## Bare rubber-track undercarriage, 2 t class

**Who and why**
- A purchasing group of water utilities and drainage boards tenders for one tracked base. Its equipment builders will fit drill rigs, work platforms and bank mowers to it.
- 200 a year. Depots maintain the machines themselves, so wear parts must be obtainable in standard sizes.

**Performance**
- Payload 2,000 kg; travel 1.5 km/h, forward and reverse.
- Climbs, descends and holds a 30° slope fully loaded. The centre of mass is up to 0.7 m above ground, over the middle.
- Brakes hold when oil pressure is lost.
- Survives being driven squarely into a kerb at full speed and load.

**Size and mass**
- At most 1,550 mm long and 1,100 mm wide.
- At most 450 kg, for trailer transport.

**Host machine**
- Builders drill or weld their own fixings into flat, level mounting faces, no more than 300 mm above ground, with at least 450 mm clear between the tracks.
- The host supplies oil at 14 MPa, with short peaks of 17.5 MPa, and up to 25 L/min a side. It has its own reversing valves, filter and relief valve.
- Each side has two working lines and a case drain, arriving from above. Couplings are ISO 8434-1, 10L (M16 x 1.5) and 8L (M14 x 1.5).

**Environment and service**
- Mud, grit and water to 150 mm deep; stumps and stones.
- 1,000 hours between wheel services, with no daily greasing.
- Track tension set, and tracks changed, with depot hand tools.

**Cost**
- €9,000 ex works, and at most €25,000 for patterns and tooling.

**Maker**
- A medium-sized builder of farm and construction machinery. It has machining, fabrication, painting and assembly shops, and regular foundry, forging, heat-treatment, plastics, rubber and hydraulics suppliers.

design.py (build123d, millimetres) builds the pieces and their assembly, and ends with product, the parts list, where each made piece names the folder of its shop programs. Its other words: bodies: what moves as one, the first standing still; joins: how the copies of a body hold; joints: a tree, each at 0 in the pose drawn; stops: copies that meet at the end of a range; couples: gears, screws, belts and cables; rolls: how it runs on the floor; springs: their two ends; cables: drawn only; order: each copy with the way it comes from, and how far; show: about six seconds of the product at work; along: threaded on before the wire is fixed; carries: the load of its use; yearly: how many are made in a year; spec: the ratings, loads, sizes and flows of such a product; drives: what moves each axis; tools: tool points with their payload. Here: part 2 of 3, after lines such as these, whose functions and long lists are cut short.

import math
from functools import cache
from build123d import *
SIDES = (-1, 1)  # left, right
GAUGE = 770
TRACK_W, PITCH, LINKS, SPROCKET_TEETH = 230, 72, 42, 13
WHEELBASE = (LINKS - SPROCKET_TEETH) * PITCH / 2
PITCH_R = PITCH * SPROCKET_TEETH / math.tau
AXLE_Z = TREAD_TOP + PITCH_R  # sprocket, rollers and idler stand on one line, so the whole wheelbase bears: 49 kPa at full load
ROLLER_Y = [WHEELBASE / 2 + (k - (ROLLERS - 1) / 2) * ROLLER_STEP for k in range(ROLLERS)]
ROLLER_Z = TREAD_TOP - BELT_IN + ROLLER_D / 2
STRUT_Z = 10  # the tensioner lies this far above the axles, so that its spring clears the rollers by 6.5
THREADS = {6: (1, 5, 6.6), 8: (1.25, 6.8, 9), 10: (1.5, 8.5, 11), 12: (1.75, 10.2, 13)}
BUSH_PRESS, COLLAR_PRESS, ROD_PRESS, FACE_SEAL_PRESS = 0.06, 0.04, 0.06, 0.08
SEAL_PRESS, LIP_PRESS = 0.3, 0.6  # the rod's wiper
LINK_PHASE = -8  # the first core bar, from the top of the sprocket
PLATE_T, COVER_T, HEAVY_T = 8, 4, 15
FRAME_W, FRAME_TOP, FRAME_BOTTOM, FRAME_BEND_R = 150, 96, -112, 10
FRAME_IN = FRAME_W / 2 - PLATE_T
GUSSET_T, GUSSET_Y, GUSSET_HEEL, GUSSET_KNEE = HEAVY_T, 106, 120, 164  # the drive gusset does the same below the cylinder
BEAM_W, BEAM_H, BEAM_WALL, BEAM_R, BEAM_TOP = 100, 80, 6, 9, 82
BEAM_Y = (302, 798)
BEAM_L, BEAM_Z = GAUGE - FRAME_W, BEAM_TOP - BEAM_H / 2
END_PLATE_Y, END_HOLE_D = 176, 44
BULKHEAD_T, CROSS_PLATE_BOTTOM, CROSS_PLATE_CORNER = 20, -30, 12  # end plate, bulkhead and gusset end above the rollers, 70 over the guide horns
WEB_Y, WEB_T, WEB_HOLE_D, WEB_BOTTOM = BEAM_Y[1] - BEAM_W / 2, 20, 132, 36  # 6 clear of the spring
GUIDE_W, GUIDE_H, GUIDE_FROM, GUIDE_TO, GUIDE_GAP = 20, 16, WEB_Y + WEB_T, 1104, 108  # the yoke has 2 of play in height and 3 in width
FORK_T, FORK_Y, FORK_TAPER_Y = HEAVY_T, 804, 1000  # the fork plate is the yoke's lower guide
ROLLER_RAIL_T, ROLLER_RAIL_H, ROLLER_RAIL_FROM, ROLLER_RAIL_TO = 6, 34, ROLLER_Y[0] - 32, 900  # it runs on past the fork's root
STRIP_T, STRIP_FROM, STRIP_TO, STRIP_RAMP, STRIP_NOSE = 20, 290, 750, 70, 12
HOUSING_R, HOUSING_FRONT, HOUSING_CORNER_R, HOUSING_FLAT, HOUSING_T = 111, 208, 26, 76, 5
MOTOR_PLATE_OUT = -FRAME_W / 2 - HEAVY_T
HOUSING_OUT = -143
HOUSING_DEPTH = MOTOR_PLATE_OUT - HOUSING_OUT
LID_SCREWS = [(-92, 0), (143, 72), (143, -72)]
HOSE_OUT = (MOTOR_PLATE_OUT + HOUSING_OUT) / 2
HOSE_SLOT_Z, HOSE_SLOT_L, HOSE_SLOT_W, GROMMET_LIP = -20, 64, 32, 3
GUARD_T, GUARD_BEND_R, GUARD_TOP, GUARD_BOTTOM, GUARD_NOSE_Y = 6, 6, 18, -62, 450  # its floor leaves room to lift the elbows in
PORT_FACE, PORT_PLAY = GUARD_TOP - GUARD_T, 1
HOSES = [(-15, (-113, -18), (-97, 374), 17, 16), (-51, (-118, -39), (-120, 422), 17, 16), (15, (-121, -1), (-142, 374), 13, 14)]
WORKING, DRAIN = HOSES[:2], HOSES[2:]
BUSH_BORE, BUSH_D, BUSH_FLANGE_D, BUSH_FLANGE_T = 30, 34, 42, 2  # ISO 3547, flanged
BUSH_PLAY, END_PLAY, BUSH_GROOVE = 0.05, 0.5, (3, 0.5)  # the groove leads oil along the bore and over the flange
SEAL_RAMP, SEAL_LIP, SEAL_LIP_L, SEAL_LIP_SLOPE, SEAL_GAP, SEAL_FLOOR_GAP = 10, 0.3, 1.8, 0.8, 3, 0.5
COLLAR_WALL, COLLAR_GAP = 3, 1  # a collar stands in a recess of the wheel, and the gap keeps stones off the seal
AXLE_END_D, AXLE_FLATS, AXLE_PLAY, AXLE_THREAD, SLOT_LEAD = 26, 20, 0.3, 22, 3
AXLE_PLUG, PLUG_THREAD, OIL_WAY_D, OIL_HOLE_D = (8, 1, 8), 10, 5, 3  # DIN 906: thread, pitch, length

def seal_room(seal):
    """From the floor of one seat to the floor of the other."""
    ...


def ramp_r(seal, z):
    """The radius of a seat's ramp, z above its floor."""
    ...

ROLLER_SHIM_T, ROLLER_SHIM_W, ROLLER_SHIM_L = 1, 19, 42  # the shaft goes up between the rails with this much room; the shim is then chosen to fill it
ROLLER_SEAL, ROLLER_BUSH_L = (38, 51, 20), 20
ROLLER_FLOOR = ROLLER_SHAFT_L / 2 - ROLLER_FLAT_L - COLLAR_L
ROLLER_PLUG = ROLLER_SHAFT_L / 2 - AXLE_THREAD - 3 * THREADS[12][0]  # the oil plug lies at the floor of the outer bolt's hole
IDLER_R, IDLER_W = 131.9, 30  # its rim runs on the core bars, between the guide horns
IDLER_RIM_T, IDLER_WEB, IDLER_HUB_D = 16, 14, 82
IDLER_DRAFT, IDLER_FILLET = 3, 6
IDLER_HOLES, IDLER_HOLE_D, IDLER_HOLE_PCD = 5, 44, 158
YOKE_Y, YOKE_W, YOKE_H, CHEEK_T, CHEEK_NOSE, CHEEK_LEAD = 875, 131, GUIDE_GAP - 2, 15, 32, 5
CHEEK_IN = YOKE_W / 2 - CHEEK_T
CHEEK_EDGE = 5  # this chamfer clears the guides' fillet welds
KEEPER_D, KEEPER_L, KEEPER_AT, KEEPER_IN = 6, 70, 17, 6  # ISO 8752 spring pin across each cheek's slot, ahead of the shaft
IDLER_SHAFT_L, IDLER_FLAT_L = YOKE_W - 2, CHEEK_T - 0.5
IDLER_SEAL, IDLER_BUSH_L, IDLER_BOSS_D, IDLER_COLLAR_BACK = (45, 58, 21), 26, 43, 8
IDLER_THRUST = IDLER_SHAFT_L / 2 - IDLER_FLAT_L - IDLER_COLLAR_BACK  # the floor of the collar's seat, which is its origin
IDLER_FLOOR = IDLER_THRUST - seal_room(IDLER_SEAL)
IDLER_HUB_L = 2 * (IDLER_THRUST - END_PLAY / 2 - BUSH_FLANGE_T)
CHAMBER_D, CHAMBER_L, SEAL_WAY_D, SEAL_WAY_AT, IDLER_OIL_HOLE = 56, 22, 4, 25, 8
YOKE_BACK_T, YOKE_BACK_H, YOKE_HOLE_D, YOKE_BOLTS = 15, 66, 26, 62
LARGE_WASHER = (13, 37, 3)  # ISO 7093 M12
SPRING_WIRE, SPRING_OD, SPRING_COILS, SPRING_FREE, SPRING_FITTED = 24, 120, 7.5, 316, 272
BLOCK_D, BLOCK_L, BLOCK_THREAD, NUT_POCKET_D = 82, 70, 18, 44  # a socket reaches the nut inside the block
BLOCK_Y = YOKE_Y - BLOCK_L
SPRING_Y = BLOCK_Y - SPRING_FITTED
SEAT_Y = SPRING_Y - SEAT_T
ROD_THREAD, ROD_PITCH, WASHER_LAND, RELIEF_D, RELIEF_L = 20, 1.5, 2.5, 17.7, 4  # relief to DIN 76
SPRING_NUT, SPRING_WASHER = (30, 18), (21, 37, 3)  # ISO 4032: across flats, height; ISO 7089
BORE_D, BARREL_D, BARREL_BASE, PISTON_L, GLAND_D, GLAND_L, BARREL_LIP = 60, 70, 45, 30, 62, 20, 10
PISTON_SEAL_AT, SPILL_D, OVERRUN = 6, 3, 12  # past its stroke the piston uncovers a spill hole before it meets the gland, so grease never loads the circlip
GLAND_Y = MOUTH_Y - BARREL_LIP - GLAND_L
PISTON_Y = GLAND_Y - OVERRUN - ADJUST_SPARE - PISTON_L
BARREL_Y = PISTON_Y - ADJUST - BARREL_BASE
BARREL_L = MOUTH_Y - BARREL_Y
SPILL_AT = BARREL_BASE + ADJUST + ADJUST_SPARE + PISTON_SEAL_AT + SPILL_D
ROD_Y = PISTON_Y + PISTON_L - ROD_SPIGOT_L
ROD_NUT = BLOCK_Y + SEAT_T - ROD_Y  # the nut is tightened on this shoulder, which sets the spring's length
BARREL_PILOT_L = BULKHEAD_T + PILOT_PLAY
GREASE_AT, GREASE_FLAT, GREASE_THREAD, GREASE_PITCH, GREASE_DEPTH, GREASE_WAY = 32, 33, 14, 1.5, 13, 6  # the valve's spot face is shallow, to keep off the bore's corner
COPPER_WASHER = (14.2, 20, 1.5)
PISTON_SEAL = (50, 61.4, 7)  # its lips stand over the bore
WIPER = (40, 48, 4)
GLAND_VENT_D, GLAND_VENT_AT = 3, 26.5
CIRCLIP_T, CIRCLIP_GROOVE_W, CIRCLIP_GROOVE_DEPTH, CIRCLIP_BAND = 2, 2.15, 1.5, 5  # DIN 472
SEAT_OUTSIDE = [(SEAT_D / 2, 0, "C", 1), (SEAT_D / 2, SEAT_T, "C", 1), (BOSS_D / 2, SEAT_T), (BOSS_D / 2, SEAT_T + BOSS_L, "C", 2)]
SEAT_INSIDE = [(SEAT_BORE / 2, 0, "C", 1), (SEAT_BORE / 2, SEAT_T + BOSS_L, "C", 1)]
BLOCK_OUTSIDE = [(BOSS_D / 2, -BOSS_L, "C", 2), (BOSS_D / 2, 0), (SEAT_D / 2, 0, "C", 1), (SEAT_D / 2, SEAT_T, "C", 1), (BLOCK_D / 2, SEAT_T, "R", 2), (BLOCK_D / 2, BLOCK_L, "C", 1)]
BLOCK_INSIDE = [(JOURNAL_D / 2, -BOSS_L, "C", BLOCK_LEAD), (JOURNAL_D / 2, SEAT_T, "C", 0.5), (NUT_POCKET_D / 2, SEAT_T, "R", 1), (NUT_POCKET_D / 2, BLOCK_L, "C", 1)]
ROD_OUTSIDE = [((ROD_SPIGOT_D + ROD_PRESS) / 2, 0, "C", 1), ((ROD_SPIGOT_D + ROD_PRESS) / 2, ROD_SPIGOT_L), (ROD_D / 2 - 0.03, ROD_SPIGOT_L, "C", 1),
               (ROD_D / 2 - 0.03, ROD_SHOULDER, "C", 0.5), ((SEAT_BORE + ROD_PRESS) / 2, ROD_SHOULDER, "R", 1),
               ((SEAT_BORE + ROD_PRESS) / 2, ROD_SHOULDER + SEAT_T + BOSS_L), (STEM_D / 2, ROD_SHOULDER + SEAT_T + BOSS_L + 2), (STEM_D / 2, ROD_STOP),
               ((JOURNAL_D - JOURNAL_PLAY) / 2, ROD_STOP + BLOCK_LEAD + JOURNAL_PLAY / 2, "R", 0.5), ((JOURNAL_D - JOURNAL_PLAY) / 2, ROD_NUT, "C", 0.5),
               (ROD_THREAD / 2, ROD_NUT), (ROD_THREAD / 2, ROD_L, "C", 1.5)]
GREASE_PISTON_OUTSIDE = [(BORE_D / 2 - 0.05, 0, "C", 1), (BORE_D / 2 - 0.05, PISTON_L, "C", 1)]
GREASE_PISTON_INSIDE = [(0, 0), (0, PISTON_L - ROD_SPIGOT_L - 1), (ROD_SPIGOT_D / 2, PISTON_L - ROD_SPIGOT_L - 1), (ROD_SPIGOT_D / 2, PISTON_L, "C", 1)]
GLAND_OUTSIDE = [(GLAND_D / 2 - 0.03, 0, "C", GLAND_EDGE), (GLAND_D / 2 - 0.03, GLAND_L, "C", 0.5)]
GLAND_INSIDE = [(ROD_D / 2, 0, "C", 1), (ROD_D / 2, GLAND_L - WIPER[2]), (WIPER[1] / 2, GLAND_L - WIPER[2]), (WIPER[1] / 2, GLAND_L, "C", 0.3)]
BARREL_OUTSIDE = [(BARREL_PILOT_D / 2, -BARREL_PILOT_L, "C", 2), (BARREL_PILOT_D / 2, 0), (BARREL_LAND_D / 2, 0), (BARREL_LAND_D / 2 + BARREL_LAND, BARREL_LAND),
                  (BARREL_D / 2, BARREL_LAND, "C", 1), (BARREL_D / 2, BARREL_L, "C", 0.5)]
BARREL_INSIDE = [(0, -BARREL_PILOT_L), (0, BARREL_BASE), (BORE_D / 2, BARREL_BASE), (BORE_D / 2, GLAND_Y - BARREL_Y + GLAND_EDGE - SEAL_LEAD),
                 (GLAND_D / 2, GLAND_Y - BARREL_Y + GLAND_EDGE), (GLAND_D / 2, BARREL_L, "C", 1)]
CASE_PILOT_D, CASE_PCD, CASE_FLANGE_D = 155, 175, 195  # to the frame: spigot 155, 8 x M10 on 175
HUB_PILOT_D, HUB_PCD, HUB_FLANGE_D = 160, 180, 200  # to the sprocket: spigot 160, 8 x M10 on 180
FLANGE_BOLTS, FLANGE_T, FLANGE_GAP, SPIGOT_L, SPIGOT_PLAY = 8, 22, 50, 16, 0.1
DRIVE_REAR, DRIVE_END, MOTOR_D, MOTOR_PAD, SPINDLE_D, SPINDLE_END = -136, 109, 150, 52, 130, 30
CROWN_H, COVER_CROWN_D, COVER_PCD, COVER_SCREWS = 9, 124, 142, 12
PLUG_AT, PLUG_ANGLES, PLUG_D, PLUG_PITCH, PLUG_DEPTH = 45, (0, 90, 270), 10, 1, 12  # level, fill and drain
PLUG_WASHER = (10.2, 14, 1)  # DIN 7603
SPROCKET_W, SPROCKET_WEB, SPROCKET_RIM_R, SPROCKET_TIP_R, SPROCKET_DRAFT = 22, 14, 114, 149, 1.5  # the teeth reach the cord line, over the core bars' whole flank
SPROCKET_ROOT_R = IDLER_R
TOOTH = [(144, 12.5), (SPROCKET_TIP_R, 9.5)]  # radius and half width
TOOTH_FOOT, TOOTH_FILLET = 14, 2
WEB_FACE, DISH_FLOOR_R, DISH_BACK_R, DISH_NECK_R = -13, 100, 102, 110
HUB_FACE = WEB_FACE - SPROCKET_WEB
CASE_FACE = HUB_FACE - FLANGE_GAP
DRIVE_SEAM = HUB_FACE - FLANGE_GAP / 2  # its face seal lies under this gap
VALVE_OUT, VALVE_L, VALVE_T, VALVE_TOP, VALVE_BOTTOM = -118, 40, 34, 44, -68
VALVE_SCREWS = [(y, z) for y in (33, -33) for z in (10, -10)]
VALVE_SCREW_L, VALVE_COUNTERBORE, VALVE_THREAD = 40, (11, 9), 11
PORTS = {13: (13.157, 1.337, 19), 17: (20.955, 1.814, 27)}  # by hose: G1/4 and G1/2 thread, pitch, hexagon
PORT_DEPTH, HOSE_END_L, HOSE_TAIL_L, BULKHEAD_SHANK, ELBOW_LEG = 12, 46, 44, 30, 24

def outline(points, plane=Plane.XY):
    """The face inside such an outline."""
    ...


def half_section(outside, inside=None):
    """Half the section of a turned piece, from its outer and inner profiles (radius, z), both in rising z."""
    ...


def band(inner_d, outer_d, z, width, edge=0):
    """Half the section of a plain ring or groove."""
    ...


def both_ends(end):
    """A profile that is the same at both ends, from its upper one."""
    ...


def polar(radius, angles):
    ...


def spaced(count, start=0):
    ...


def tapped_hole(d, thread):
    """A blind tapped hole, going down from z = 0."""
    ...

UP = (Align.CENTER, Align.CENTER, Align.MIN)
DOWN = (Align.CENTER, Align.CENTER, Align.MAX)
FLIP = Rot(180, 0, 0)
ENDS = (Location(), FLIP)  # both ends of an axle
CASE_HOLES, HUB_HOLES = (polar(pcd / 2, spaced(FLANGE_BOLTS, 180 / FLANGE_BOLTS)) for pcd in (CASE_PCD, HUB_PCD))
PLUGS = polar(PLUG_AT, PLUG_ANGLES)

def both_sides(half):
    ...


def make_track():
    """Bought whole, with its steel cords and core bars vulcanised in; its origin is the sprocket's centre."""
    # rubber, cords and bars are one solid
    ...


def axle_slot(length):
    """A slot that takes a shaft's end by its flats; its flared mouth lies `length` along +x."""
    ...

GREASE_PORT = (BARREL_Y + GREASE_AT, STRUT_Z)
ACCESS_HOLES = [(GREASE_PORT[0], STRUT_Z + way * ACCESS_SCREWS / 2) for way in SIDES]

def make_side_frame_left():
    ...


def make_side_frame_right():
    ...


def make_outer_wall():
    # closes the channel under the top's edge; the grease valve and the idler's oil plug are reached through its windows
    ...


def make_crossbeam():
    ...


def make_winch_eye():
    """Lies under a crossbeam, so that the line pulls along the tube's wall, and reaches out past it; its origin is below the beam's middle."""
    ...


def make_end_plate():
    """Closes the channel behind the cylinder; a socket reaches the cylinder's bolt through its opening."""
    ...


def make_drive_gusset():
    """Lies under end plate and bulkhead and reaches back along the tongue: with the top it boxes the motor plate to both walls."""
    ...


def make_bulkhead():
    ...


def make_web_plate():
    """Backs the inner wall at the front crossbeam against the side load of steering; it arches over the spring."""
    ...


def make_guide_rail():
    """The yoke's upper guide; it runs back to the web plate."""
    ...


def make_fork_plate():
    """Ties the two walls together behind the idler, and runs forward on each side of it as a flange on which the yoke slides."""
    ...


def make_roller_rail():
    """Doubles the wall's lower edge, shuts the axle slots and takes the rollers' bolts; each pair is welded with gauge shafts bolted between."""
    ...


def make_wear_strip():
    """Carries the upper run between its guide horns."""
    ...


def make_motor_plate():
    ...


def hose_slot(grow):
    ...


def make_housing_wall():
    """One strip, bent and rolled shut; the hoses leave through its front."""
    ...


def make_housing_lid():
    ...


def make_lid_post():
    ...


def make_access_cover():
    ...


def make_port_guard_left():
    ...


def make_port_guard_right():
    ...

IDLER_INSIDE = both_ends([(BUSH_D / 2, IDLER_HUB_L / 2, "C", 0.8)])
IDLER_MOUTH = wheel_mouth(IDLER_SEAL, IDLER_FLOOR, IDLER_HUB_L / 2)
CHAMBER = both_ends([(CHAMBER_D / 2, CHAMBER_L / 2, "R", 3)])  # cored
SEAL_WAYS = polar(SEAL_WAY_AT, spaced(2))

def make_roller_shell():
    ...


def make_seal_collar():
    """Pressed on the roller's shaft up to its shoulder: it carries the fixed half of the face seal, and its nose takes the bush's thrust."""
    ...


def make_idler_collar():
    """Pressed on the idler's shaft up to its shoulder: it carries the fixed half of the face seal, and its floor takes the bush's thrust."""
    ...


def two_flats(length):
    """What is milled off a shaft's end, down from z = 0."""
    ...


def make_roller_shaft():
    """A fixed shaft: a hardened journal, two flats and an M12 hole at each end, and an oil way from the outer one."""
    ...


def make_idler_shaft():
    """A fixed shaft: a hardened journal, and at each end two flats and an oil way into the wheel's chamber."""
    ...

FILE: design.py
def make_roller_shim():
    """Pushed up the wall's slot by its tail, astride the bolt."""
    with BuildPart() as shim:
        with BuildSketch():
            with Locations((0, AXLE_FLATS / 2 - 2)):
                RectangleRounded(ROLLER_SHIM_W, ROLLER_SHIM_L, 1, align=(Align.CENTER, Align.MAX))
            with Locations((0, THREADS[12][2] / 2)):
                SlotCenterToCenter(THREADS[12][2], THREADS[12][2], rotation=90, mode=Mode.SUBTRACT)
        extrude(amount=ROLLER_SHIM_T)
    return shim.part


def idler_profile(stock=0.0):
    """The idler's outside; `stock` stands on the faces that are turned."""
    lean = math.tan(math.radians(IDLER_DRAFT))
    rim_in, rim_z, hub_z = IDLER_R - IDLER_RIM_T, IDLER_W / 2 + stock, IDLER_HUB_L / 2 + stock
    half = [(IDLER_R + stock, rim_z, "R", 3), (rim_in + lean * (rim_z - IDLER_WEB / 2), rim_z), (rim_in, IDLER_WEB / 2, "R", IDLER_FILLET),
            (IDLER_HUB_D / 2 + lean * (IDLER_HUB_L - IDLER_WEB) / 2, IDLER_WEB / 2, "R", IDLER_FILLET), (IDLER_HUB_D / 2 - lean * stock, hub_z)]
    return both_ends(half)


def idler_window():
    """A cast opening in the web, narrowest at the parting."""
    flare = IDLER_HOLE_D / 2 + IDLER_WEB * math.tan(math.radians(IDLER_DRAFT))
    with BuildPart() as window:
        revolve(half_section([(flare, -IDLER_WEB), (IDLER_HOLE_D / 2, 0), (flare, IDLER_WEB)]), Axis.Z)
    return window.part


def make_idler_wheel():
    end, beyond = IDLER_HUB_L / 2, (IDLER_MOUTH[-1][0] + COLLAR_GAP, IDLER_HUB_L / 2)
    seal_groove = half_section([*IDLER_MOUTH, beyond, (beyond[0], end + 1)], [(IDLER_BOSS_D / 2, IDLER_FLOOR, "R", 0.5), (IDLER_BOSS_D / 2, end + 1)])
    with BuildPart() as wheel:
        revolve(half_section(idler_profile(), IDLER_INSIDE), Axis.Z)
        revolve(half_section(CHAMBER), Axis.Z, mode=Mode.SUBTRACT)
        for side in ENDS:
            revolve(side * seal_groove, Axis.Z, mode=Mode.SUBTRACT)
        with Locations(*SEAL_WAYS):
            Cylinder(SEAL_WAY_D / 2, 2 * IDLER_FLOOR, mode=Mode.SUBTRACT)
        with PolarLocations(IDLER_HOLE_PCD / 2, IDLER_HOLES):
            add(idler_window(), mode=Mode.SUBTRACT)
    return wheel.part


def cheek_outline(stock=0.0):
    """A yoke cheek, from the idler's centre; `stock` stands on the two edges that slide."""
    rear, half = YOKE_Y - WHEELBASE, YOKE_H / 2 + stock
    with BuildSketch() as cheek:
        add(outline([(rear, -half, "C", CHEEK_LEAD + stock), (CHEEK_NOSE, -half, "C", 2 * CHEEK_LEAD + stock), (CHEEK_NOSE, half, "C", 2 * CHEEK_LEAD + stock), (rear, half, "C", CHEEK_LEAD + stock)]))
        add(axle_slot(CHEEK_NOSE), mode=Mode.SUBTRACT)
    return cheek.sketch


KEEPER_PLACE = Pos(KEEPER_AT, 0, KEEPER_IN) * Rot(90, 0, 0)


def make_yoke_cheek():
    with BuildPart() as cheek:
        extrude(cheek_outline(), amount=CHEEK_T, dir=(0, 0, 1))
        section = both_sides([(YOKE_H / 2, 0), (YOKE_H / 2, CHEEK_T - CHEEK_EDGE), (YOKE_H / 2 - CHEEK_EDGE, CHEEK_T)])
        extrude(outline(section, Plane.YZ), amount=WHEELBASE - YOKE_Y, both=True, mode=Mode.INTERSECT)
        with Locations(KEEPER_PLACE):
            Cylinder(KEEPER_D / 2, YOKE_H, mode=Mode.SUBTRACT)
    return cheek.part


YOKE_HOLES = [(way * YOKE_BOLTS / 2, 0) for way in SIDES]


def make_yoke_back():
    with BuildPart() as back:
        with BuildSketch():
            Rectangle(2 * CHEEK_IN, YOKE_BACK_H)
            Circle(YOKE_HOLE_D / 2, mode=Mode.SUBTRACT)
        extrude(amount=YOKE_BACK_T)
        with Locations(*YOKE_HOLES):
            Hole(THREADS[10][2] / 2)
    return back.part


# ================================================================ tensioner
def make_spring_block():
    """Seats the spring and slides on the rod; the nut inside it holds the preload, and the yoke is bolted to its rim."""
    with BuildPart() as block:
        revolve(half_section(BLOCK_OUTSIDE, BLOCK_INSIDE), Axis.Z)
        with Locations(*[(x, y, BLOCK_L) for x, y in YOKE_HOLES]):
            add(tapped_hole(10, BLOCK_THREAD), mode=Mode.SUBTRACT)
    return block.part


def make_recoil_spring():
    with BuildPart() as spring:
        revolve(band(SPRING_OD - 2 * SPRING_WIRE, SPRING_OD, 0, SPRING_FITTED), Axis.Z)
    return spring.part


def make_spring_plate():
    with BuildPart() as plate:
        revolve(half_section(SEAT_OUTSIDE, SEAT_INSIDE), Axis.Z)
    return plate.part


def make_tension_rod():
    with BuildPart() as rod:
        revolve(half_section(ROD_OUTSIDE), Axis.Z)
        revolve(band(RELIEF_D, ROD_THREAD, ROD_NUT + WASHER_LAND, RELIEF_L), Axis.Z, mode=Mode.SUBTRACT)
    return rod.part


def make_grease_piston():
    with BuildPart() as piston:
        revolve(half_section(GREASE_PISTON_OUTSIDE, GREASE_PISTON_INSIDE), Axis.Z)
        revolve(band(PISTON_SEAL[0], BORE_D, PISTON_SEAL_AT, PISTON_SEAL[2] + 1), Axis.Z, mode=Mode.SUBTRACT)
    return piston.part


def make_gland():
    with BuildPart() as gland:
        revolve(half_section(GLAND_OUTSIDE, GLAND_INSIDE), Axis.Z)
        with Locations((GLAND_VENT_AT, 0)):
            Hole(GLAND_VENT_D / 2)
    return gland.part


def make_grease_cylinder():
    port = Plane.YZ.offset(GREASE_FLAT).location * Pos(0, GREASE_AT)
    with BuildPart() as barrel:
        revolve(half_section(BARREL_OUTSIDE, BARREL_INSIDE), Axis.Z)
        revolve(band(GLAND_D - 1, GLAND_D + 2 * CIRCLIP_GROOVE_DEPTH, BARREL_L - BARREL_LIP, CIRCLIP_GROOVE_W), Axis.Z, mode=Mode.SUBTRACT)
        with Locations((0, 0, BARREL_BASE)):
            Cylinder(GREASE_WAY / 2, BARREL_BASE - GREASE_AT + GREASE_WAY / 2, align=DOWN, mode=Mode.SUBTRACT)
        with Locations(port):
            Cylinder(COPPER_WASHER[1] / 2 + 2, BARREL_D / 2, align=UP, mode=Mode.SUBTRACT)
            Cylinder(GREASE_THREAD / 2, GREASE_DEPTH, align=DOWN, mode=Mode.SUBTRACT)
            Cylinder((GREASE_THREAD - GREASE_PITCH) / 2, GREASE_DEPTH + 3 * GREASE_PITCH, align=DOWN, mode=Mode.SUBTRACT)
            Cylinder(GREASE_WAY / 2 - 0.5, GREASE_FLAT, align=DOWN, mode=Mode.SUBTRACT)
        with Locations(Pos(0, 0, SPILL_AT) * Rot(0, 90, 0)):
            Cylinder(SPILL_D / 2, BARREL_D, align=UP, mode=Mode.SUBTRACT)
        with Locations(Pos(0, 0, -BARREL_PILOT_L) * FLIP):
            add([tapped_hole(12, AXLE_THREAD), two_flats(BARREL_PILOT_L)], mode=Mode.SUBTRACT)
    return barrel.part


# ================================================================ sprocket
def sprocket_outline():
    """A gap, which takes a core bar, lies on +y."""
    flank = [(SPROCKET_ROOT_R - 2, TOOTH_FOOT)] + [(r, half, "R", 10 if r < SPROCKET_TIP_R else 3) for r, half in TOOTH]
    tooth = outline([(r, -half, *ease) for r, half, *ease in flank] + flank[::-1])
    with BuildSketch() as sprocket:
        Circle(SPROCKET_ROOT_R)
        with PolarLocations(0, SPROCKET_TEETH, 90 + 180 / SPROCKET_TEETH):
            add(tooth)
        fillet([v for v in sprocket.vertices() if abs(Vector(v).length - SPROCKET_ROOT_R) < 1e-3 and abs(v.Y) > 1e-3], TOOTH_FILLET)
    return sprocket.sketch


def sprocket_dish(stock=0.0):
    """The hollow inside the rim."""
    lean = (SPROCKET_RIM_R - DISH_FLOOR_R) / (SPROCKET_W / 2 - WEB_FACE)
    return [(DISH_FLOOR_R + lean * stock, WEB_FACE + stock, "R", 3), (SPROCKET_RIM_R, SPROCKET_W / 2)]


def sprocket_blank(stock=0.0):
    """The cast rim and web; `stock` stands on the web where it is faced."""
    lean = (DISH_NECK_R - DISH_BACK_R) / (-SPROCKET_W / 2 - HUB_FACE)
    with BuildPart() as blank:
        extrude(sprocket_outline(), amount=SPROCKET_W / 2, dir=(0, 0, 1))
        draft(blank.faces().filter_by(Plane.XY, reverse=True), Plane.XY, SPROCKET_DRAFT)
        mirror(about=Plane.XY)
        revolve(half_section([(DISH_BACK_R - lean * stock, HUB_FACE - stock), (DISH_NECK_R, -SPROCKET_W / 2, "R", 4), (SPROCKET_RIM_R, -SPROCKET_W / 2), (SPROCKET_RIM_R, 0)]), Axis.Z)
        revolve(half_section(sprocket_dish(stock)), Axis.Z, mode=Mode.SUBTRACT)
    return blank.part


def make_sprocket():
    with BuildPart() as sprocket:
        add(sprocket_blank())
        revolve(half_section([(HUB_PILOT_D / 2 + 1, HUB_FACE), (HUB_PILOT_D / 2, HUB_FACE + 1), (HUB_PILOT_D / 2, WEB_FACE)]), Axis.Z, mode=Mode.SUBTRACT)
        with Locations(*HUB_HOLES):
            Hole(THREADS[10][2] / 2)
    return sprocket.part


# ================================================================ bought parts
HEXAGONS = {8: (13, 5.3), 10: (16, 6.4), 12: (18, 7.5)}  # ISO 4017: across flats, height
CAP_HEADS = {6: (10, 5), 8: (13, 6), 10: (16, 8), 12: (18, 10)}  # ISO 4762: head, key


def hexagon(flats, z=0):
    with BuildSketch(Plane.XY.offset(z)) as shape:
        RegularPolygon(flats / 2, 6, major_radius=False)
    return shape.sketch


def hex_head(flats, z, height):
    """A hexagon with its corners turned off."""
    corner = flats / math.sqrt(3)
    lean = (corner - flats / 2) * 0.8
    with BuildPart() as head:
        extrude(hexagon(flats, z), amount=height)
        revolve(half_section([(flats / 2 - 0.1, z), (corner + 0.1, z + lean), (corner + 0.1, z + height - lean), (flats / 2 - 0.1, z + height)]), Axis.Z, mode=Mode.INTERSECT)
    return head.part


def make_hex_bolt(d, length):
    with BuildPart() as bolt:
        revolve(half_section([(d / 2, -length, "C", 0.6), (d / 2, 0)]), Axis.Z)
        add(hex_head(HEXAGONS[d][0], 0, HEXAGONS[d][1]))
    return bolt.part


def make_cap_screw(d, length):
    head, key = CAP_HEADS[d]
    with BuildPart() as screw:
        revolve(half_section([(d / 2, -length, "C", 0.6), (d / 2, 0), (head / 2, 0), (head / 2, d, "C", d / 12)]), Axis.Z)
        extrude(hexagon(key, d), amount=-0.55 * d, mode=Mode.SUBTRACT)
    return screw.part


def make_taper_plug(d, length):
    """DIN 906."""
    with BuildPart() as screw:
        revolve(half_section([(d / 2, -length, "C", 0.6), (d / 2, 0)]), Axis.Z)
        extrude(hexagon(d / 2), amount=-0.39 * length, mode=Mode.SUBTRACT)
    return screw.part


def make_nut(d, flats, height):
    with BuildPart() as nut:
        add(hex_head(flats, 0, height))
        Hole(d / 2)
    return nut.part


def make_ring(bore, outside, width, edge=0):
    """Washers and plain seals."""
    with BuildPart() as ring:
        revolve(band(bore, outside, 0, width, edge), Axis.Z)
    return ring.part


def make_circlip(bore):
    """DIN 472, as it sits in its groove."""
    outside = bore / 2 + CIRCLIP_GROOVE_DEPTH
    with BuildPart() as clip:
        with BuildSketch():
            Circle(outside)
            Circle(outside - CIRCLIP_BAND, mode=Mode.SUBTRACT)
            with Locations(*polar(outside - CIRCLIP_BAND, (-18, 18))):
                Circle(3.4)
                Circle(1.25, mode=Mode.SUBTRACT)
            Rectangle(bore, 9, align=(Align.MIN, Align.CENTER), mode=Mode.SUBTRACT)
        extrude(amount=CIRCLIP_T)
    return clip.part


def make_spring_pin(d, length):
    """ISO 8752, as it sits in its hole."""
    with BuildPart() as pin:
        revolve(band(0.6 * d, d, -length / 2, length, d / 12), Axis.Z)
        Box(d, d / 12, length, align=(Align.MIN, Align.CENTER, Align.CENTER), mode=Mode.SUBTRACT)
    return pin.part


def make_bush(length):
    """Steel-backed bronze with an oil groove; z = 0 is the underside of its flange."""
    outside, start, (wide, deep) = (BUSH_D + BUSH_PRESS) / 2, BUSH_FLANGE_T - length, BUSH_GROOVE
    groove = [(0, start), (BUSH_BORE / 2 + deep, start), (BUSH_BORE / 2 + deep, BUSH_FLANGE_T - deep), (BUSH_FLANGE_D, BUSH_FLANGE_T - deep), (BUSH_FLANGE_D, BUSH_FLANGE_T), (0, BUSH_FLANGE_T)]
    with BuildPart() as bush:
        revolve(half_section([(outside, start, "C", 0.6), (outside, 0), (BUSH_FLANGE_D / 2, 0), (BUSH_FLANGE_D / 2, BUSH_FLANGE_T)],
                             [(BUSH_BORE / 2, start, "C", 0.3), (BUSH_BORE / 2, BUSH_FLANGE_T, "C", 0.5)]), Axis.Z)
        extrude(outline(groove, Plane.XZ), amount=wide / 2, both=True, mode=Mode.SUBTRACT)
    return bush.part


def make_face_seal_half(seal):
    """A lapped iron ring on its toric rubber ring, which has rolled down the ramp; z = 0 is the floor of its seat."""
    # ring and rubber are one solid, with the rubber already squeezed
    bore, rim, face = seal[0] / 2, seal[1] / 2, seal_room(seal) / 2
    toric = [(ramp_r(seal, z) + FACE_SEAL_PRESS / 2, z) for z in (2, 5)]
    with BuildPart() as half:
        revolve(half_section([(toric[0][0] - 1.5, SEAL_FLOOR_GAP), *toric, (rim - 1, face - 3.5), (rim - 2.5, face - 2), (rim, face - 2), (rim, face)],
                             [(bore + 3.5, SEAL_FLOOR_GAP), (bore + 2.5, 2.5), (bore, 4), (bore, face - 1), (rim - 2.5, face)]), Axis.Z)
    return half.part


def make_drive_case():
    """The travel drive's fixed part: motor with its port face, spigot, flange and spindle."""
    spigot, neck = (CASE_PILOT_D - SPIGOT_PLAY) / 2, HUB_PILOT_D / 2
    with BuildPart() as case:
        revolve(half_section([(MOTOR_D / 2, DRIVE_REAR, "C", 3), (MOTOR_D / 2, CASE_FACE - SPIGOT_L), (spigot, CASE_FACE - SPIGOT_L, "C", 1), (spigot, CASE_FACE),
                              (CASE_FLANGE_D / 2, CASE_FACE, "C", 1), (CASE_FLANGE_D / 2, CASE_FACE + FLANGE_T, "C", 1), (neck, CASE_FACE + FLANGE_T), (neck, DRIVE_SEAM - 0.5, "C", 1),
                              ((SPINDLE_D - SPIGOT_PLAY) / 2, DRIVE_SEAM - 0.5), ((SPINDLE_D - SPIGOT_PLAY) / 2, SPINDLE_END, "C", 1)]), Axis.Z)
        with Locations((MOTOR_PAD, 0, VALVE_OUT + VALVE_T / 2 + 1)):
            Box(MOTOR_D, MOTOR_D, HOUSING_DEPTH, align=(Align.MIN, Align.CENTER, Align.MAX), mode=Mode.SUBTRACT)
        with Locations(*[(x, y, CASE_FACE) for x, y in CASE_HOLES]):
            Cylinder(10 / 2, FLANGE_T, align=UP, mode=Mode.SUBTRACT)
        with Locations(*[Plane.YZ.offset(MOTOR_PAD).location * Pos(y, VALVE_OUT + z) for y, z in VALVE_SCREWS]):
            Cylinder(6 / 2, VALVE_THREAD, align=DOWN, mode=Mode.SUBTRACT)
    return case.part


def make_drive_hub():
    """The travel drive's turning part: flange, spigot, gear barrel and screwed end cover."""
    spigot, barrel, cover = (HUB_PILOT_D - SPIGOT_PLAY) / 2, HUB_PILOT_D / 2 - 1, DRIVE_END - CROWN_H
    with BuildPart() as hub:
        revolve(half_section([(HUB_PILOT_D / 2, DRIVE_SEAM + 0.5, "C", 1), (HUB_PILOT_D / 2, HUB_FACE - FLANGE_T), (HUB_FLANGE_D / 2, HUB_FACE - FLANGE_T, "C", 1), (HUB_FLANGE_D / 2, HUB_FACE, "C", 1),
                              (spigot, HUB_FACE), (spigot, HUB_FACE + SPIGOT_L), (barrel, HUB_FACE + SPIGOT_L + 3), (barrel, cover, "C", 1), (COVER_CROWN_D / 2, cover), (COVER_CROWN_D / 2, DRIVE_END, "R", 3)],
                             [(SPINDLE_D / 2, DRIVE_SEAM + 0.5), (SPINDLE_D / 2, SPINDLE_END + 0.1), (0, SPINDLE_END + 0.1), (0, DRIVE_END)]), Axis.Z)
        revolve(band(2 * barrel - 2, 2 * barrel, cover - CROWN_H, 1), Axis.Z, mode=Mode.SUBTRACT)
        with Locations(*[(x, y, cover) for x, y in polar(COVER_PCD / 2, spaced(COVER_SCREWS))]):
            add(make_cap_screw(8, CROWN_H))
        with Locations(*[(x, y, HUB_FACE) for x, y in HUB_HOLES]):
            Cylinder(10 / 2, FLANGE_T, align=DOWN, mode=Mode.SUBTRACT)
        with Locations(*[(x, y, DRIVE_END) for x, y in PLUGS]):
            Cylinder(PLUG_D / 2, PLUG_DEPTH, align=DOWN, mode=Mode.SUBTRACT)
    return hub.part


VALVE_FRONT = Plane.YZ.offset(MOTOR_PAD + VALVE_L).location


def make_valve():
    """Dual counterbalance valve with the brake's shuttle and throttle: G1/2 working ports and a G1/4 drain in its front."""
    with BuildPart() as valve:
        with BuildSketch(Plane.YZ.offset(MOTOR_PAD)):
            with Locations(((VALVE_TOP + VALVE_BOTTOM) / 2, 0)):
                RectangleRounded(VALVE_TOP - VALVE_BOTTOM, VALVE_T, 2)
        extrude(amount=VALVE_L)
        with Locations(*[VALVE_FRONT * Pos(y, z) for y, z in VALVE_SCREWS]):
            CounterBoreHole(THREADS[6][2] / 2, VALVE_COUNTERBORE[0] / 2, VALVE_COUNTERBORE[1])
        for height, *_, hose, _ in HOSES:
            with Locations(VALVE_FRONT * Pos(height, 0)):
                Cylinder(PORTS[hose][0] / 2, PORT_DEPTH + 2, align=DOWN, mode=Mode.SUBTRACT)
        with Locations(((MOTOR_PAD + VALVE_L / 2), VALVE_TOP, 0)):
            add(hex_head(22, 0, 14), rotation=(-90, 0, 0))
    return valve.part


def swivel(hose, z, length):
    """A hose's swivel nut and ferrule, from z on."""
    with BuildPart() as end:
        add(hex_head(hose + 5, z, 14))
        revolve(half_section([(hose / 2 + 1.5, z + 14), (hose / 2 + 1.5, z + length, "C", 1)]), Axis.Z)
    return end.part


def make_hose_end(hose):
    """BSP adaptor with the hose's end on it; z = 0 is the port's face."""
    thread, _, flats = PORTS[hose]
    with BuildPart() as end:
        revolve(half_section([(thread / 2, -PORT_DEPTH, "C", 1), (thread / 2, 0)]), Axis.Z)
        add(hex_head(flats, 0, 10))
        add(swivel(hose, 10, HOSE_END_L - 10))
        Hole(hose / 4)
    return end.part


def make_bulkhead_union(hose, thread):
    """24 degree cone bulkhead elbow (ISO 8434-1) with the hose's end on it, along +x; z = 0 bears on the plate."""
    corner, arm = Pos(0, 0, ELBOW_LEG), Pos(0, 0, ELBOW_LEG) * Rot(0, 90, 0)
    with BuildPart() as union:
        revolve(half_section([(thread / 2, -BULKHEAD_SHANK, "C", 1), (thread / 2, ELBOW_LEG)]), Axis.Z)
        add(hex_head(thread + 6, 0, 8))
        with Locations(corner):
            Box(thread + 1, thread + 1, thread + 1)
        with Locations(arm):
            Cylinder(thread / 2, ELBOW_LEG, align=UP)
            add(swivel(hose, ELBOW_LEG, HOSE_TAIL_L))
        with Locations(corner * FLIP, arm):
            Cylinder(hose / 4, ELBOW_LEG + HOSE_TAIL_L, align=UP, mode=Mode.SUBTRACT)
    return union.part


def make_port_cap(thread):
    with BuildPart() as cap:
        revolve(half_section([(thread / 2 + 2, 0), (thread / 2 + 2, 12, "C", 1)], [(thread / 2, 0), (thread / 2, 10), (0, 10), (0, 12)]), Axis.Z)
    return cap.part


def make_grommet():
    """Oval grommet for the hose slot; z = 0 is the wall's inner face."""
    with BuildPart() as grommet:
        extrude(hose_slot(0), amount=HOUSING_T)
        for z in (-2, HOUSING_T):
            extrude(Pos(0, 0, z) * hose_slot(GROMMET_LIP), amount=2)
        extrude(hose_slot(-GROMMET_LIP + 1), amount=2 * HOUSING_T, both=True, mode=Mode.SUBTRACT)
    return grommet.part


def make_oil_plug():
    """DIN 908 M10 x 1."""
    with BuildPart() as plug:
        revolve(half_section([(PLUG_D / 2, -8, "C", 0.6), (PLUG_D / 2, 0), (7, 0), (7, 3, "C", 0.5)]), Axis.Z)
        extrude(hexagon(5, 3), amount=-5, mode=Mode.SUBTRACT)
    return plug.part


def make_grease_valve():
    """Check valve with its nipple; z = 0 bears on the copper washer."""
    with BuildPart() as valve:
        revolve(half_section([(GREASE_THREAD / 2, -12, "C", 1), (GREASE_THREAD / 2, 0)]), Axis.Z)
        add(hex_head(19, 0, 18))
        revolve(half_section([(4.5, 18), (4.5, 22), (2.4, 23), (2.4, 25), (3.25, 27), (2.2, 29)]), Axis.Z)
        Cylinder(2, 12, align=DOWN, mode=Mode.SUBTRACT)
    return valve.part


# ================================================================ places
def axle(side, y=0.0, z=AXLE_Z):
    """On a wheel's centre: x forward, z out."""
    return Plane((side * GAUGE / 2, y, z), x_dir=(0, 1, 0), z_dir=(side, 0, 0)).location


def upright(side, out, thickness, y=0.0, z=AXLE_Z):
    """For a plate that stands along the track from `out` outward: x forward, y up."""
    return Plane((side * GAUGE / 2 + min(side * out, side * (out + thickness)), y, z), x_dir=(0, 1, 0), z_dir=(1, 0, 0)).location


def level(side, bottom, thickness):
    """For a plate that lies in the channel from `bottom` upward: x out, y forward."""
    return Plane((side * GAUGE / 2, 0, AXLE_Z + bottom + (side < 0) * thickness), x_dir=(side, 0, 0), z_dir=(0, 0, side)).location


def ahead(side, y, out=0.0, up=STRUT_Z):
    """On the tensioner's line, or on one beside it: x out, z forward."""
    return Plane((side * (GAUGE / 2 + out), y, AXLE_Z + up), x_dir=(side, 0, 0), z_dir=(0, 1, 0)).location


def across(side, front):
    """For a plate that stands across the channel, behind `front`: y up."""
    return Plane((side * GAUGE / 2, front, AXLE_Z), x_dir=(1, 0, 0), z_dir=(0, -1, 0)).location


def hub_angle(side):
    """The sprocket's turn about "out" that puts a gap under the first core bar."""
    return (180 if side < 0 else 0) - side * math.degrees(LINK_PHASE / PITCH_R)


def turning(side):
    return axle(side) * Rot(0, 0, hub_angle(side))


def valve_place(side):
    return upright(side, VALVE_OUT, 0)

def port_place(side, out, y):
    """Under the guard's top: x rearward, z down."""
    return Plane((side * (GAUGE / 2 + out), y, AXLE_Z + PORT_FACE), x_dir=(0, -1, 0), z_dir=(0, 0, -1)).location


ROLLER_AXLES = [axle(s, y, ROLLER_Z) * Pos(0, 0, -ROLLER_SHIM_T / 2) for s in SIDES for y in ROLLER_Y]  # each shaft lies against the inner rail
IDLER_AXLES = [axle(s, WHEELBASE) for s in SIDES]
ROLLER_FLOORS = [at * end * Pos(0, 0, ROLLER_FLOOR) for at in ROLLER_AXLES for end in ENDS]
RAIL_FACES = [axle(s, y, ROLLER_Z) * end * Pos(0, 0, FRAME_W / 2 + ROLLER_RAIL_T) for s in SIDES for y in ROLLER_Y for end in ENDS]
IDLER_ENDS = [at * end for at in IDLER_AXLES for end in ENDS]
AXLE_PLUGS = [at * Pos(0, 0, ROLLER_PLUG) for at in ROLLER_AXLES] + [end * Pos(0, 0, IDLER_SHAFT_L / 2) for end in IDLER_ENDS]
LOCK_NUTS = {14: (21, 7), 16: (24, 8)}  # ISO 4035: across flats, height
WASHERS = {8: (8.4, 16, 1.6), 12: (13, 24, 2.5)}  # ISO 7089


if __name__ == "__main__":
    track = make_track()
    crossbeam, end_plate, bulkhead, guide_rail, roller_rail = make_crossbeam(), make_end_plate(), make_bulkhead(), make_guide_rail(), make_roller_rail()
    wear_strip, motor_plate, housing_wall, housing_lid, lid_post = make_wear_strip(), make_motor_plate(), make_housing_wall(), make_housing_lid(), make_lid_post()
    outer_wall, access_cover, grommet = make_outer_wall(), make_access_cover(), make_grommet()
    web_plate, fork_plate, drive_gusset, winch_eye = make_web_plate(), make_fork_plate(), make_drive_gusset(), make_winch_eye()
    lid_bolt, lid_washer, access_bolt = make_hex_bolt(8, 16), make_ring(*WASHERS[8]), make_hex_bolt(8, 12)
    roller_shell, roller_shaft, roller_shim, idler_wheel, idler_shaft = make_roller_shell(), make_roller_shaft(), make_roller_shim(), make_idler_wheel(), make_idler_shaft()
    bush, face_seal, seal_collar, axle_plug = make_bush(ROLLER_BUSH_L), make_face_seal_half(ROLLER_SEAL), make_seal_collar(), make_taper_plug(*AXLE_PLUG[::2])
    idler_bush, idler_seal, idler_collar, keeper_pin = make_bush(IDLER_BUSH_L), make_face_seal_half(IDLER_SEAL), make_idler_collar(), make_spring_pin(KEEPER_D, KEEPER_L)
    roller_bolt, roller_washer, short_bolt, large_washer = make_hex_bolt(12, 25), make_ring(*WASHERS[12]), make_hex_bolt(12, 20), make_ring(*LARGE_WASHER)
    yoke_cheek, yoke_back, yoke_bolt, spring_block = make_yoke_cheek(), make_yoke_back(), make_hex_bolt(10, 30), make_spring_block()
    spring_nut, spring_washer, recoil_spring, spring_plate = make_nut(ROD_THREAD, *SPRING_NUT), make_ring(*SPRING_WASHER), make_recoil_spring(), make_spring_plate()
    tension_rod, grease_piston, gland, grease_cylinder = make_tension_rod(), make_grease_piston(), make_gland(), make_grease_cylinder()
    piston_seal, wiper, circlip = make_ring(*PISTON_SEAL), make_ring(WIPER[0] - LIP_PRESS, WIPER[1] + SEAL_PRESS, WIPER[2], 0.5), make_circlip(GLAND_D)
    grease_valve, copper_washer = make_grease_valve(), make_ring(*COPPER_WASHER)
    sprocket, drive_case, drive_hub, flange_screw = make_sprocket(), make_drive_case(), make_drive_hub(), make_cap_screw(10, 30)
    oil_plug, plug_washer, valve, valve_screw = make_oil_plug(), make_ring(*PLUG_WASHER), make_valve(), make_cap_screw(6, VALVE_SCREW_L)
    kinds = [hoses[0][-2:] for hoses in (DRAIN, WORKING)]
    drain_end, working_end = (make_hose_end(hose) for hose, _ in kinds)
    drain_union, working_union = (make_bulkhead_union(*kind) for kind in kinds)
    drain_nut, working_nut = (make_nut(size, *LOCK_NUTS[size]) for _, size in kinds)
    drain_cap, working_cap = (make_port_cap(size) for _, size in kinds)

    tracks = [Pos(s * GAUGE / 2, 0, AXLE_Z) for s in SIDES]
    lid_seats = [axle(s) * Pos(x, y, HOUSING_OUT) * FLIP for s in SIDES for x, y in LID_SCREWS]
    access_seats = [axle(s, y, AXLE_Z + z) * Pos(0, 0, FRAME_W / 2 + COVER_T) for s in SIDES for y, z in ACCESS_HOLES]
    grease_lines = [axle(s, GREASE_PORT[0], AXLE_Z + GREASE_PORT[1]) for s in SIDES]
    drain_ports, working_ports = ([port_place(s, *hose[2]) for s in SIDES for hose in hoses] for hoses in (DRAIN, WORKING))
    across_flats = Rot(0, 0, 90)

    assembly = Compound(children=[
        tracks[0] * make_side_frame_left(),  # Side frame left-1
        tracks[1] * make_side_frame_right(),  # Side frame right-1
        *[upright(s, FRAME_IN, PLATE_T) * outer_wall for s in SIDES],  # Outer wall
        *[Pos(0, y, AXLE_Z + BEAM_Z) * crossbeam for y in BEAM_Y],  # Crossbeam
        *[Pos(0, y, AXLE_Z + BEAM_TOP - BEAM_H - HEAVY_T) * Rot(0, 0, turn) * winch_eye for y, turn in zip(BEAM_Y, (180, 0))],  # Winch eye
        *[across(s, END_PLATE_Y + PLATE_T) * end_plate for s in SIDES],  # End plate
        *[across(s, BARREL_Y) * bulkhead for s in SIDES],  # Bulkhead
        *[level(s, CROSS_PLATE_BOTTOM - GUSSET_T, GUSSET_T) * drive_gusset for s in SIDES],  # Drive gusset
        *[across(s, WEB_Y + WEB_T) * web_plate for s in SIDES],  # Web plate
        *[level(s, -GUIDE_GAP / 2 - FORK_T, FORK_T) * fork_plate for s in SIDES],  # Fork plate
        *[at * Pos(x * (FRAME_IN - GUIDE_W / 2), (GUIDE_FROM + GUIDE_TO) / 2, (GUIDE_GAP + GUIDE_H) / 2) * guide_rail for s, at in zip(SIDES, tracks) for x in (s, -s)],  # Guide rail
        *[axle(s, 0, ROLLER_Z) * end * Pos(0, 0, FRAME_W / 2) * roller_rail for s in SIDES for end in ENDS],  # Roller rail
        *[upright(s, -STRIP_T / 2, STRIP_T, (STRIP_FROM + STRIP_TO) / 2, AXLE_Z + FRAME_TOP) * wear_strip for s in SIDES],  # Wear strip
        *[axle(s) * Pos(0, 0, MOTOR_PLATE_OUT) * motor_plate for s in SIDES],  # Motor plate
        *[upright(s, HOUSING_OUT, HOUSING_DEPTH) * housing_wall for s in SIDES],  # Housing wall
        *[axle(s) * Pos(x, y, MOTOR_PLATE_OUT) * FLIP * lid_post for s in SIDES for x, y in LID_SCREWS],  # Lid post
        tracks[0] * make_port_guard_left(),  # Port guard left-1
        tracks[1] * make_port_guard_right(),  # Port guard right-1
        *[axle(s) * Pos(0, 0, HOUSING_OUT) * housing_lid for s in SIDES],  # Housing lid
        *[seat * lid_washer for seat in lid_seats],  # Lid washer
        *[seat * Pos(0, 0, WASHERS[8][2]) * lid_bolt for seat in lid_seats],  # Lid bolt
        *[line * Pos(0, 0, FRAME_W / 2) * access_cover for line in grease_lines],  # Access cover
        *[seat * access_bolt for seat in access_seats],  # Access bolt

        *[at * track for at in tracks],  # Track

        *[at * roller_shell for at in ROLLER_AXLES],  # Roller shell
        *[at * across_flats * roller_shaft for at in ROLLER_AXLES],  # Roller shaft
        *[upright(s, FRAME_W / 2 - ROLLER_SHIM_T, ROLLER_SHIM_T, y, ROLLER_Z) * roller_shim for s in SIDES for y in ROLLER_Y],  # Roller shim
        *[face * roller_washer for face in RAIL_FACES],  # Roller washer
        *[face * Pos(0, 0, WASHERS[12][2]) * roller_bolt for face in RAIL_FACES],  # Roller bolt
        *[floor * bush for floor in ROLLER_FLOORS],  # Bush
        *[floor * face_seal for floor in ROLLER_FLOORS],  # Face seal turning
        *[floor * Pos(0, 0, seal_room(ROLLER_SEAL)) * FLIP * face_seal for floor in ROLLER_FLOORS],  # Face seal fixed
        *[floor * seal_collar for floor in ROLLER_FLOORS],  # Seal collar
        *[seat * axle_plug for seat in AXLE_PLUGS],  # Axle plug

        *[at * idler_wheel for at in IDLER_AXLES],  # Idler wheel
        *[at * idler_shaft for at in IDLER_AXLES],  # Idler shaft
        *[end * Pos(0, 0, IDLER_HUB_L / 2) * idler_bush for end in IDLER_ENDS],  # Idler bush
        *[end * Pos(0, 0, IDLER_FLOOR) * idler_seal for end in IDLER_ENDS],  # Idler seal turning
        *[end * Pos(0, 0, IDLER_THRUST) * FLIP * idler_seal for end in IDLER_ENDS],  # Idler seal fixed
        *[end * Pos(0, 0, IDLER_THRUST) * idler_collar for end in IDLER_ENDS],  # Idler collar
        *[end * Pos(0, 0, CHEEK_IN) * KEEPER_PLACE * keeper_pin for end in IDLER_ENDS],  # Keeper pin
        *[end * Pos(0, 0, CHEEK_IN) * yoke_cheek for end in IDLER_ENDS],  # Yoke cheek
        *[ahead(s, YOKE_Y) * yoke_back for s in SIDES],  # Yoke back
        *[ahead(s, YOKE_Y + YOKE_BACK_T, x) * yoke_bolt for s in SIDES for x, _ in YOKE_HOLES],  # Yoke bolt

        *[ahead(s, BLOCK_Y) * spring_block for s in SIDES],  # Spring block
        *[ahead(s, ROD_Y + ROD_NUT) * spring_washer for s in SIDES],  # Spring washer
        *[ahead(s, ROD_Y + ROD_NUT + SPRING_WASHER[2]) * spring_nut for s in SIDES],  # Spring nut
        *[ahead(s, SPRING_Y) * recoil_spring for s in SIDES],  # Recoil spring
        *[ahead(s, SEAT_Y) * spring_plate for s in SIDES],  # Spring plate
        *[ahead(s, ROD_Y) * tension_rod for s in SIDES],  # Tension rod
        *[ahead(s, PISTON_Y) * grease_piston for s in SIDES],  # Grease piston
        *[ahead(s, PISTON_Y + PISTON_SEAL_AT + 0.5) * piston_seal for s in SIDES],  # Piston seal
        *[ahead(s, GLAND_Y) * gland for s in SIDES],  # Gland
        *[ahead(s, GLAND_Y + GLAND_L - WIPER[2]) * wiper for s in SIDES],  # Wiper
        *[ahead(s, GLAND_Y + GLAND_L) * circlip for s in SIDES],  # Gland circlip
        *[ahead(s, BARREL_Y) * grease_cylinder for s in SIDES],  # Grease cylinder
        *[ahead(s, BARREL_Y - BARREL_PILOT_L) * FLIP * large_washer for s in SIDES],  # Cylinder washer
        *[ahead(s, BARREL_Y - BARREL_PILOT_L - LARGE_WASHER[2]) * FLIP * short_bolt for s in SIDES],  # Cylinder screw
        *[line * Pos(0, 0, GREASE_FLAT) * copper_washer for line in grease_lines],  # Copper washer
        *[line * Pos(0, 0, GREASE_FLAT + COPPER_WASHER[2]) * grease_valve for line in grease_lines],  # Grease valve

        *[turning(s) * sprocket for s in SIDES],  # Sprocket
        *[turning(s) * Pos(x, y, WEB_FACE) * flange_screw for s in SIDES for x, y in HUB_HOLES],  # Sprocket screw
        *[axle(s) * drive_case for s in SIDES],  # Drive case
        *[turning(s) * drive_hub for s in SIDES],  # Drive hub
        *[axle(s) * Pos(x, y, MOTOR_PLATE_OUT) * FLIP * flange_screw for s in SIDES for x, y in CASE_HOLES],  # Drive screw
        *[turning(s) * Pos(x, y, DRIVE_END) * plug_washer for s in SIDES for x, y in PLUGS],  # Plug washer
        *[turning(s) * Pos(x, y, DRIVE_END + PLUG_WASHER[2]) * oil_plug for s in SIDES for x, y in PLUGS],  # Oil plug
        *[valve_place(s) * valve for s in SIDES],  # Counterbalance valve
        *[valve_place(s) * VALVE_FRONT * Pos(y, z, -VALVE_COUNTERBORE[1]) * valve_screw for s in SIDES for y, z in VALVE_SCREWS],  # Valve screw

        *[ahead(s, MOTOR_PAD + VALVE_L, VALVE_OUT, hose[0]) * drain_end for s in SIDES for hose in DRAIN],  # Drain hose end
        *[ahead(s, MOTOR_PAD + VALVE_L, VALVE_OUT, hose[0]) * working_end for s in SIDES for hose in WORKING],  # Working hose end
        *[ahead(s, HOUSING_FRONT - HOUSING_T, HOSE_OUT, HOSE_SLOT_Z) * across_flats * grommet for s in SIDES],  # Grommet
        *[port * drain_union for port in drain_ports],  # Drain union
        *[port * working_union for port in working_ports],  # Working union
        *[port * FLIP * Pos(0, 0, GUARD_T) * drain_nut for port in drain_ports],  # Drain nut
        *[port * FLIP * Pos(0, 0, GUARD_T) * working_nut for port in working_ports],  # Working nut
        *[port * FLIP * Pos(0, 0, BULKHEAD_SHANK - 10) * drain_cap for port in drain_ports],  # Drain cap
        *[port * FLIP * Pos(0, 0, BULKHEAD_SHANK - 10) * working_cap for port in working_ports],  # Working cap
    ])


# ================================================================ product
GREY, BLACK, GREEN, RUBBER = "#85867d paint", "#2b2b2b paint", "#3d5a2a paint", "#47423d rubber"
S235, S355, C45, ALLOY, STAINLESS, IRON = "mild steel S235", "structural steel S355", "steel C45", "alloy steel 42CrMo4", "stainless steel 304", "ductile iron"
NAMES, BEAMS, EYES = ("left", "right"), ["Crossbeam-1", "Crossbeam-2"], ["Winch eye-1", "Winch eye-2"]
X, Y, Z = Vector(1, 0, 0), Vector(0, 1, 0), Vector(0, 0, 1)
MOTOR_TORQUE, RATIO, DRIVE_EFFICIENCY, PEAK_OVER_RATED = 446, 4.1, 0.8, 1.25  # 200 ml/rev at 14 MPa; planetary stage; motor and gears together; 17.5 MPa for moments
TRAVEL_KMH, PAYLOAD_KG = 1.5, 2000


def made(name, material, finish):
    return {name: {"folder": name.lower().replace(" ", "_"), "material": material, "finish": finish}}


def bought(names, what, **more):
    return {name: {"bought": what, **more} for name in names.split(", ")}


def nitrile(grams):
    return {"material": "rubber NBR", "finish": "black rubber", "grams": grams}


def thread(male, d, pitch, start, end):
    return {"male": male, "d": d, "pitch": pitch, "from": list(start), "to": list(end)}


def fitting(d, pitch, start, end, male=True):
    return {"material": S235, "finish": "zinc steel", "threads": [thread(male, d, pitch, (0, 0, start), (0, 0, end))]}


def of(name, unit, each=1):
    """The copies of a piece that belong to one track unit, roller or wheel."""
    return [f"{name}-{unit * each + k + 1}" for k in range(each)]


def one(name, unit):
    return f"{name}-{unit + 1}"


def put(copies, way=None, travel=0, **more):
    return {"put": [copies] if isinstance(copies, str) else copies, **({"from": list(way), "travel": travel} if way else {}), **more}


def group(name, *steps):
    return {"group": name, "steps": list(steps)}


ROLLER_KIT = ("Roller shell", "Roller shaft", "Bush", "Face seal turning", "Face seal fixed", "Seal collar")
IDLER_KIT = ("Idler wheel", "Idler shaft", "Idler bush", "Idler seal turning", "Idler seal fixed", "Idler collar")


def wheel_group(title, kit, wheel, plugs, out):
    """A roller or idler: both bushes, the shaft, then face seal and collar from each end; it is filled with SAE 30 oil and plugged."""
    shell, shaft, *pairs = kit
    ends = list(zip(*(of(name, wheel, 2) for name in pairs), (out, -out)))
    steps = [put(one(shell, wheel)), *(put(bush, way, 45) for bush, *_, way in ends), put(one(shaft, wheel), out, 150)]
    for _, turning_half, fixed_half, collar, way in ends:
        steps += [put([turning_half, fixed_half], way, 50), put(collar, way, 40)]
    return group(title, *steps, *(put(plug, way, 45) for plug, way in zip(plugs, (out, -out))))


def wheel_joins(kit, wheel):
    shell, shaft, bush, turning_half, fixed_half, collar = kit
    return [[one(name, end), seat, "press"] for end in (2 * wheel, 2 * wheel + 1)
            for name, seat in ((bush, one(shell, wheel)), (turning_half, one(shell, wheel)), (collar, one(shaft, wheel)), (fixed_half, one(collar, end)))]


def wheel_body(kit, wheel):
    shell, _, bush, turning_half, *_ = kit
    return [one(shell, wheel), *of(bush, wheel, 2), *of(turning_half, wheel, 2)]


def hose_way(side, height, grommet, port):
    """From the valve through the housing's grommet to the elbow in the guard."""
    stations = ((MOTOR_PAD + VALVE_L + HOSE_END_L, (VALVE_OUT, height)), (HOUSING_FRONT - HOUSING_T / 2, grommet), (port[1] - ELBOW_LEG - HOSE_TAIL_L, (port[0], PORT_FACE - ELBOW_LEG)))
    points = [ahead(side, y, *place).position for y, place in stations]
    headings = [Y, (points[2] - points[0]).normalized(), Y]
    return [["frame", list(point), list(heading)] for point, heading in zip(points, headings)]


bodies, joints, couples, stops, joins, drives, springs, cables = {"frame": ["Crossbeam-1"]}, [], [], [], [], [], [], []
welding, fitting_out = [], []
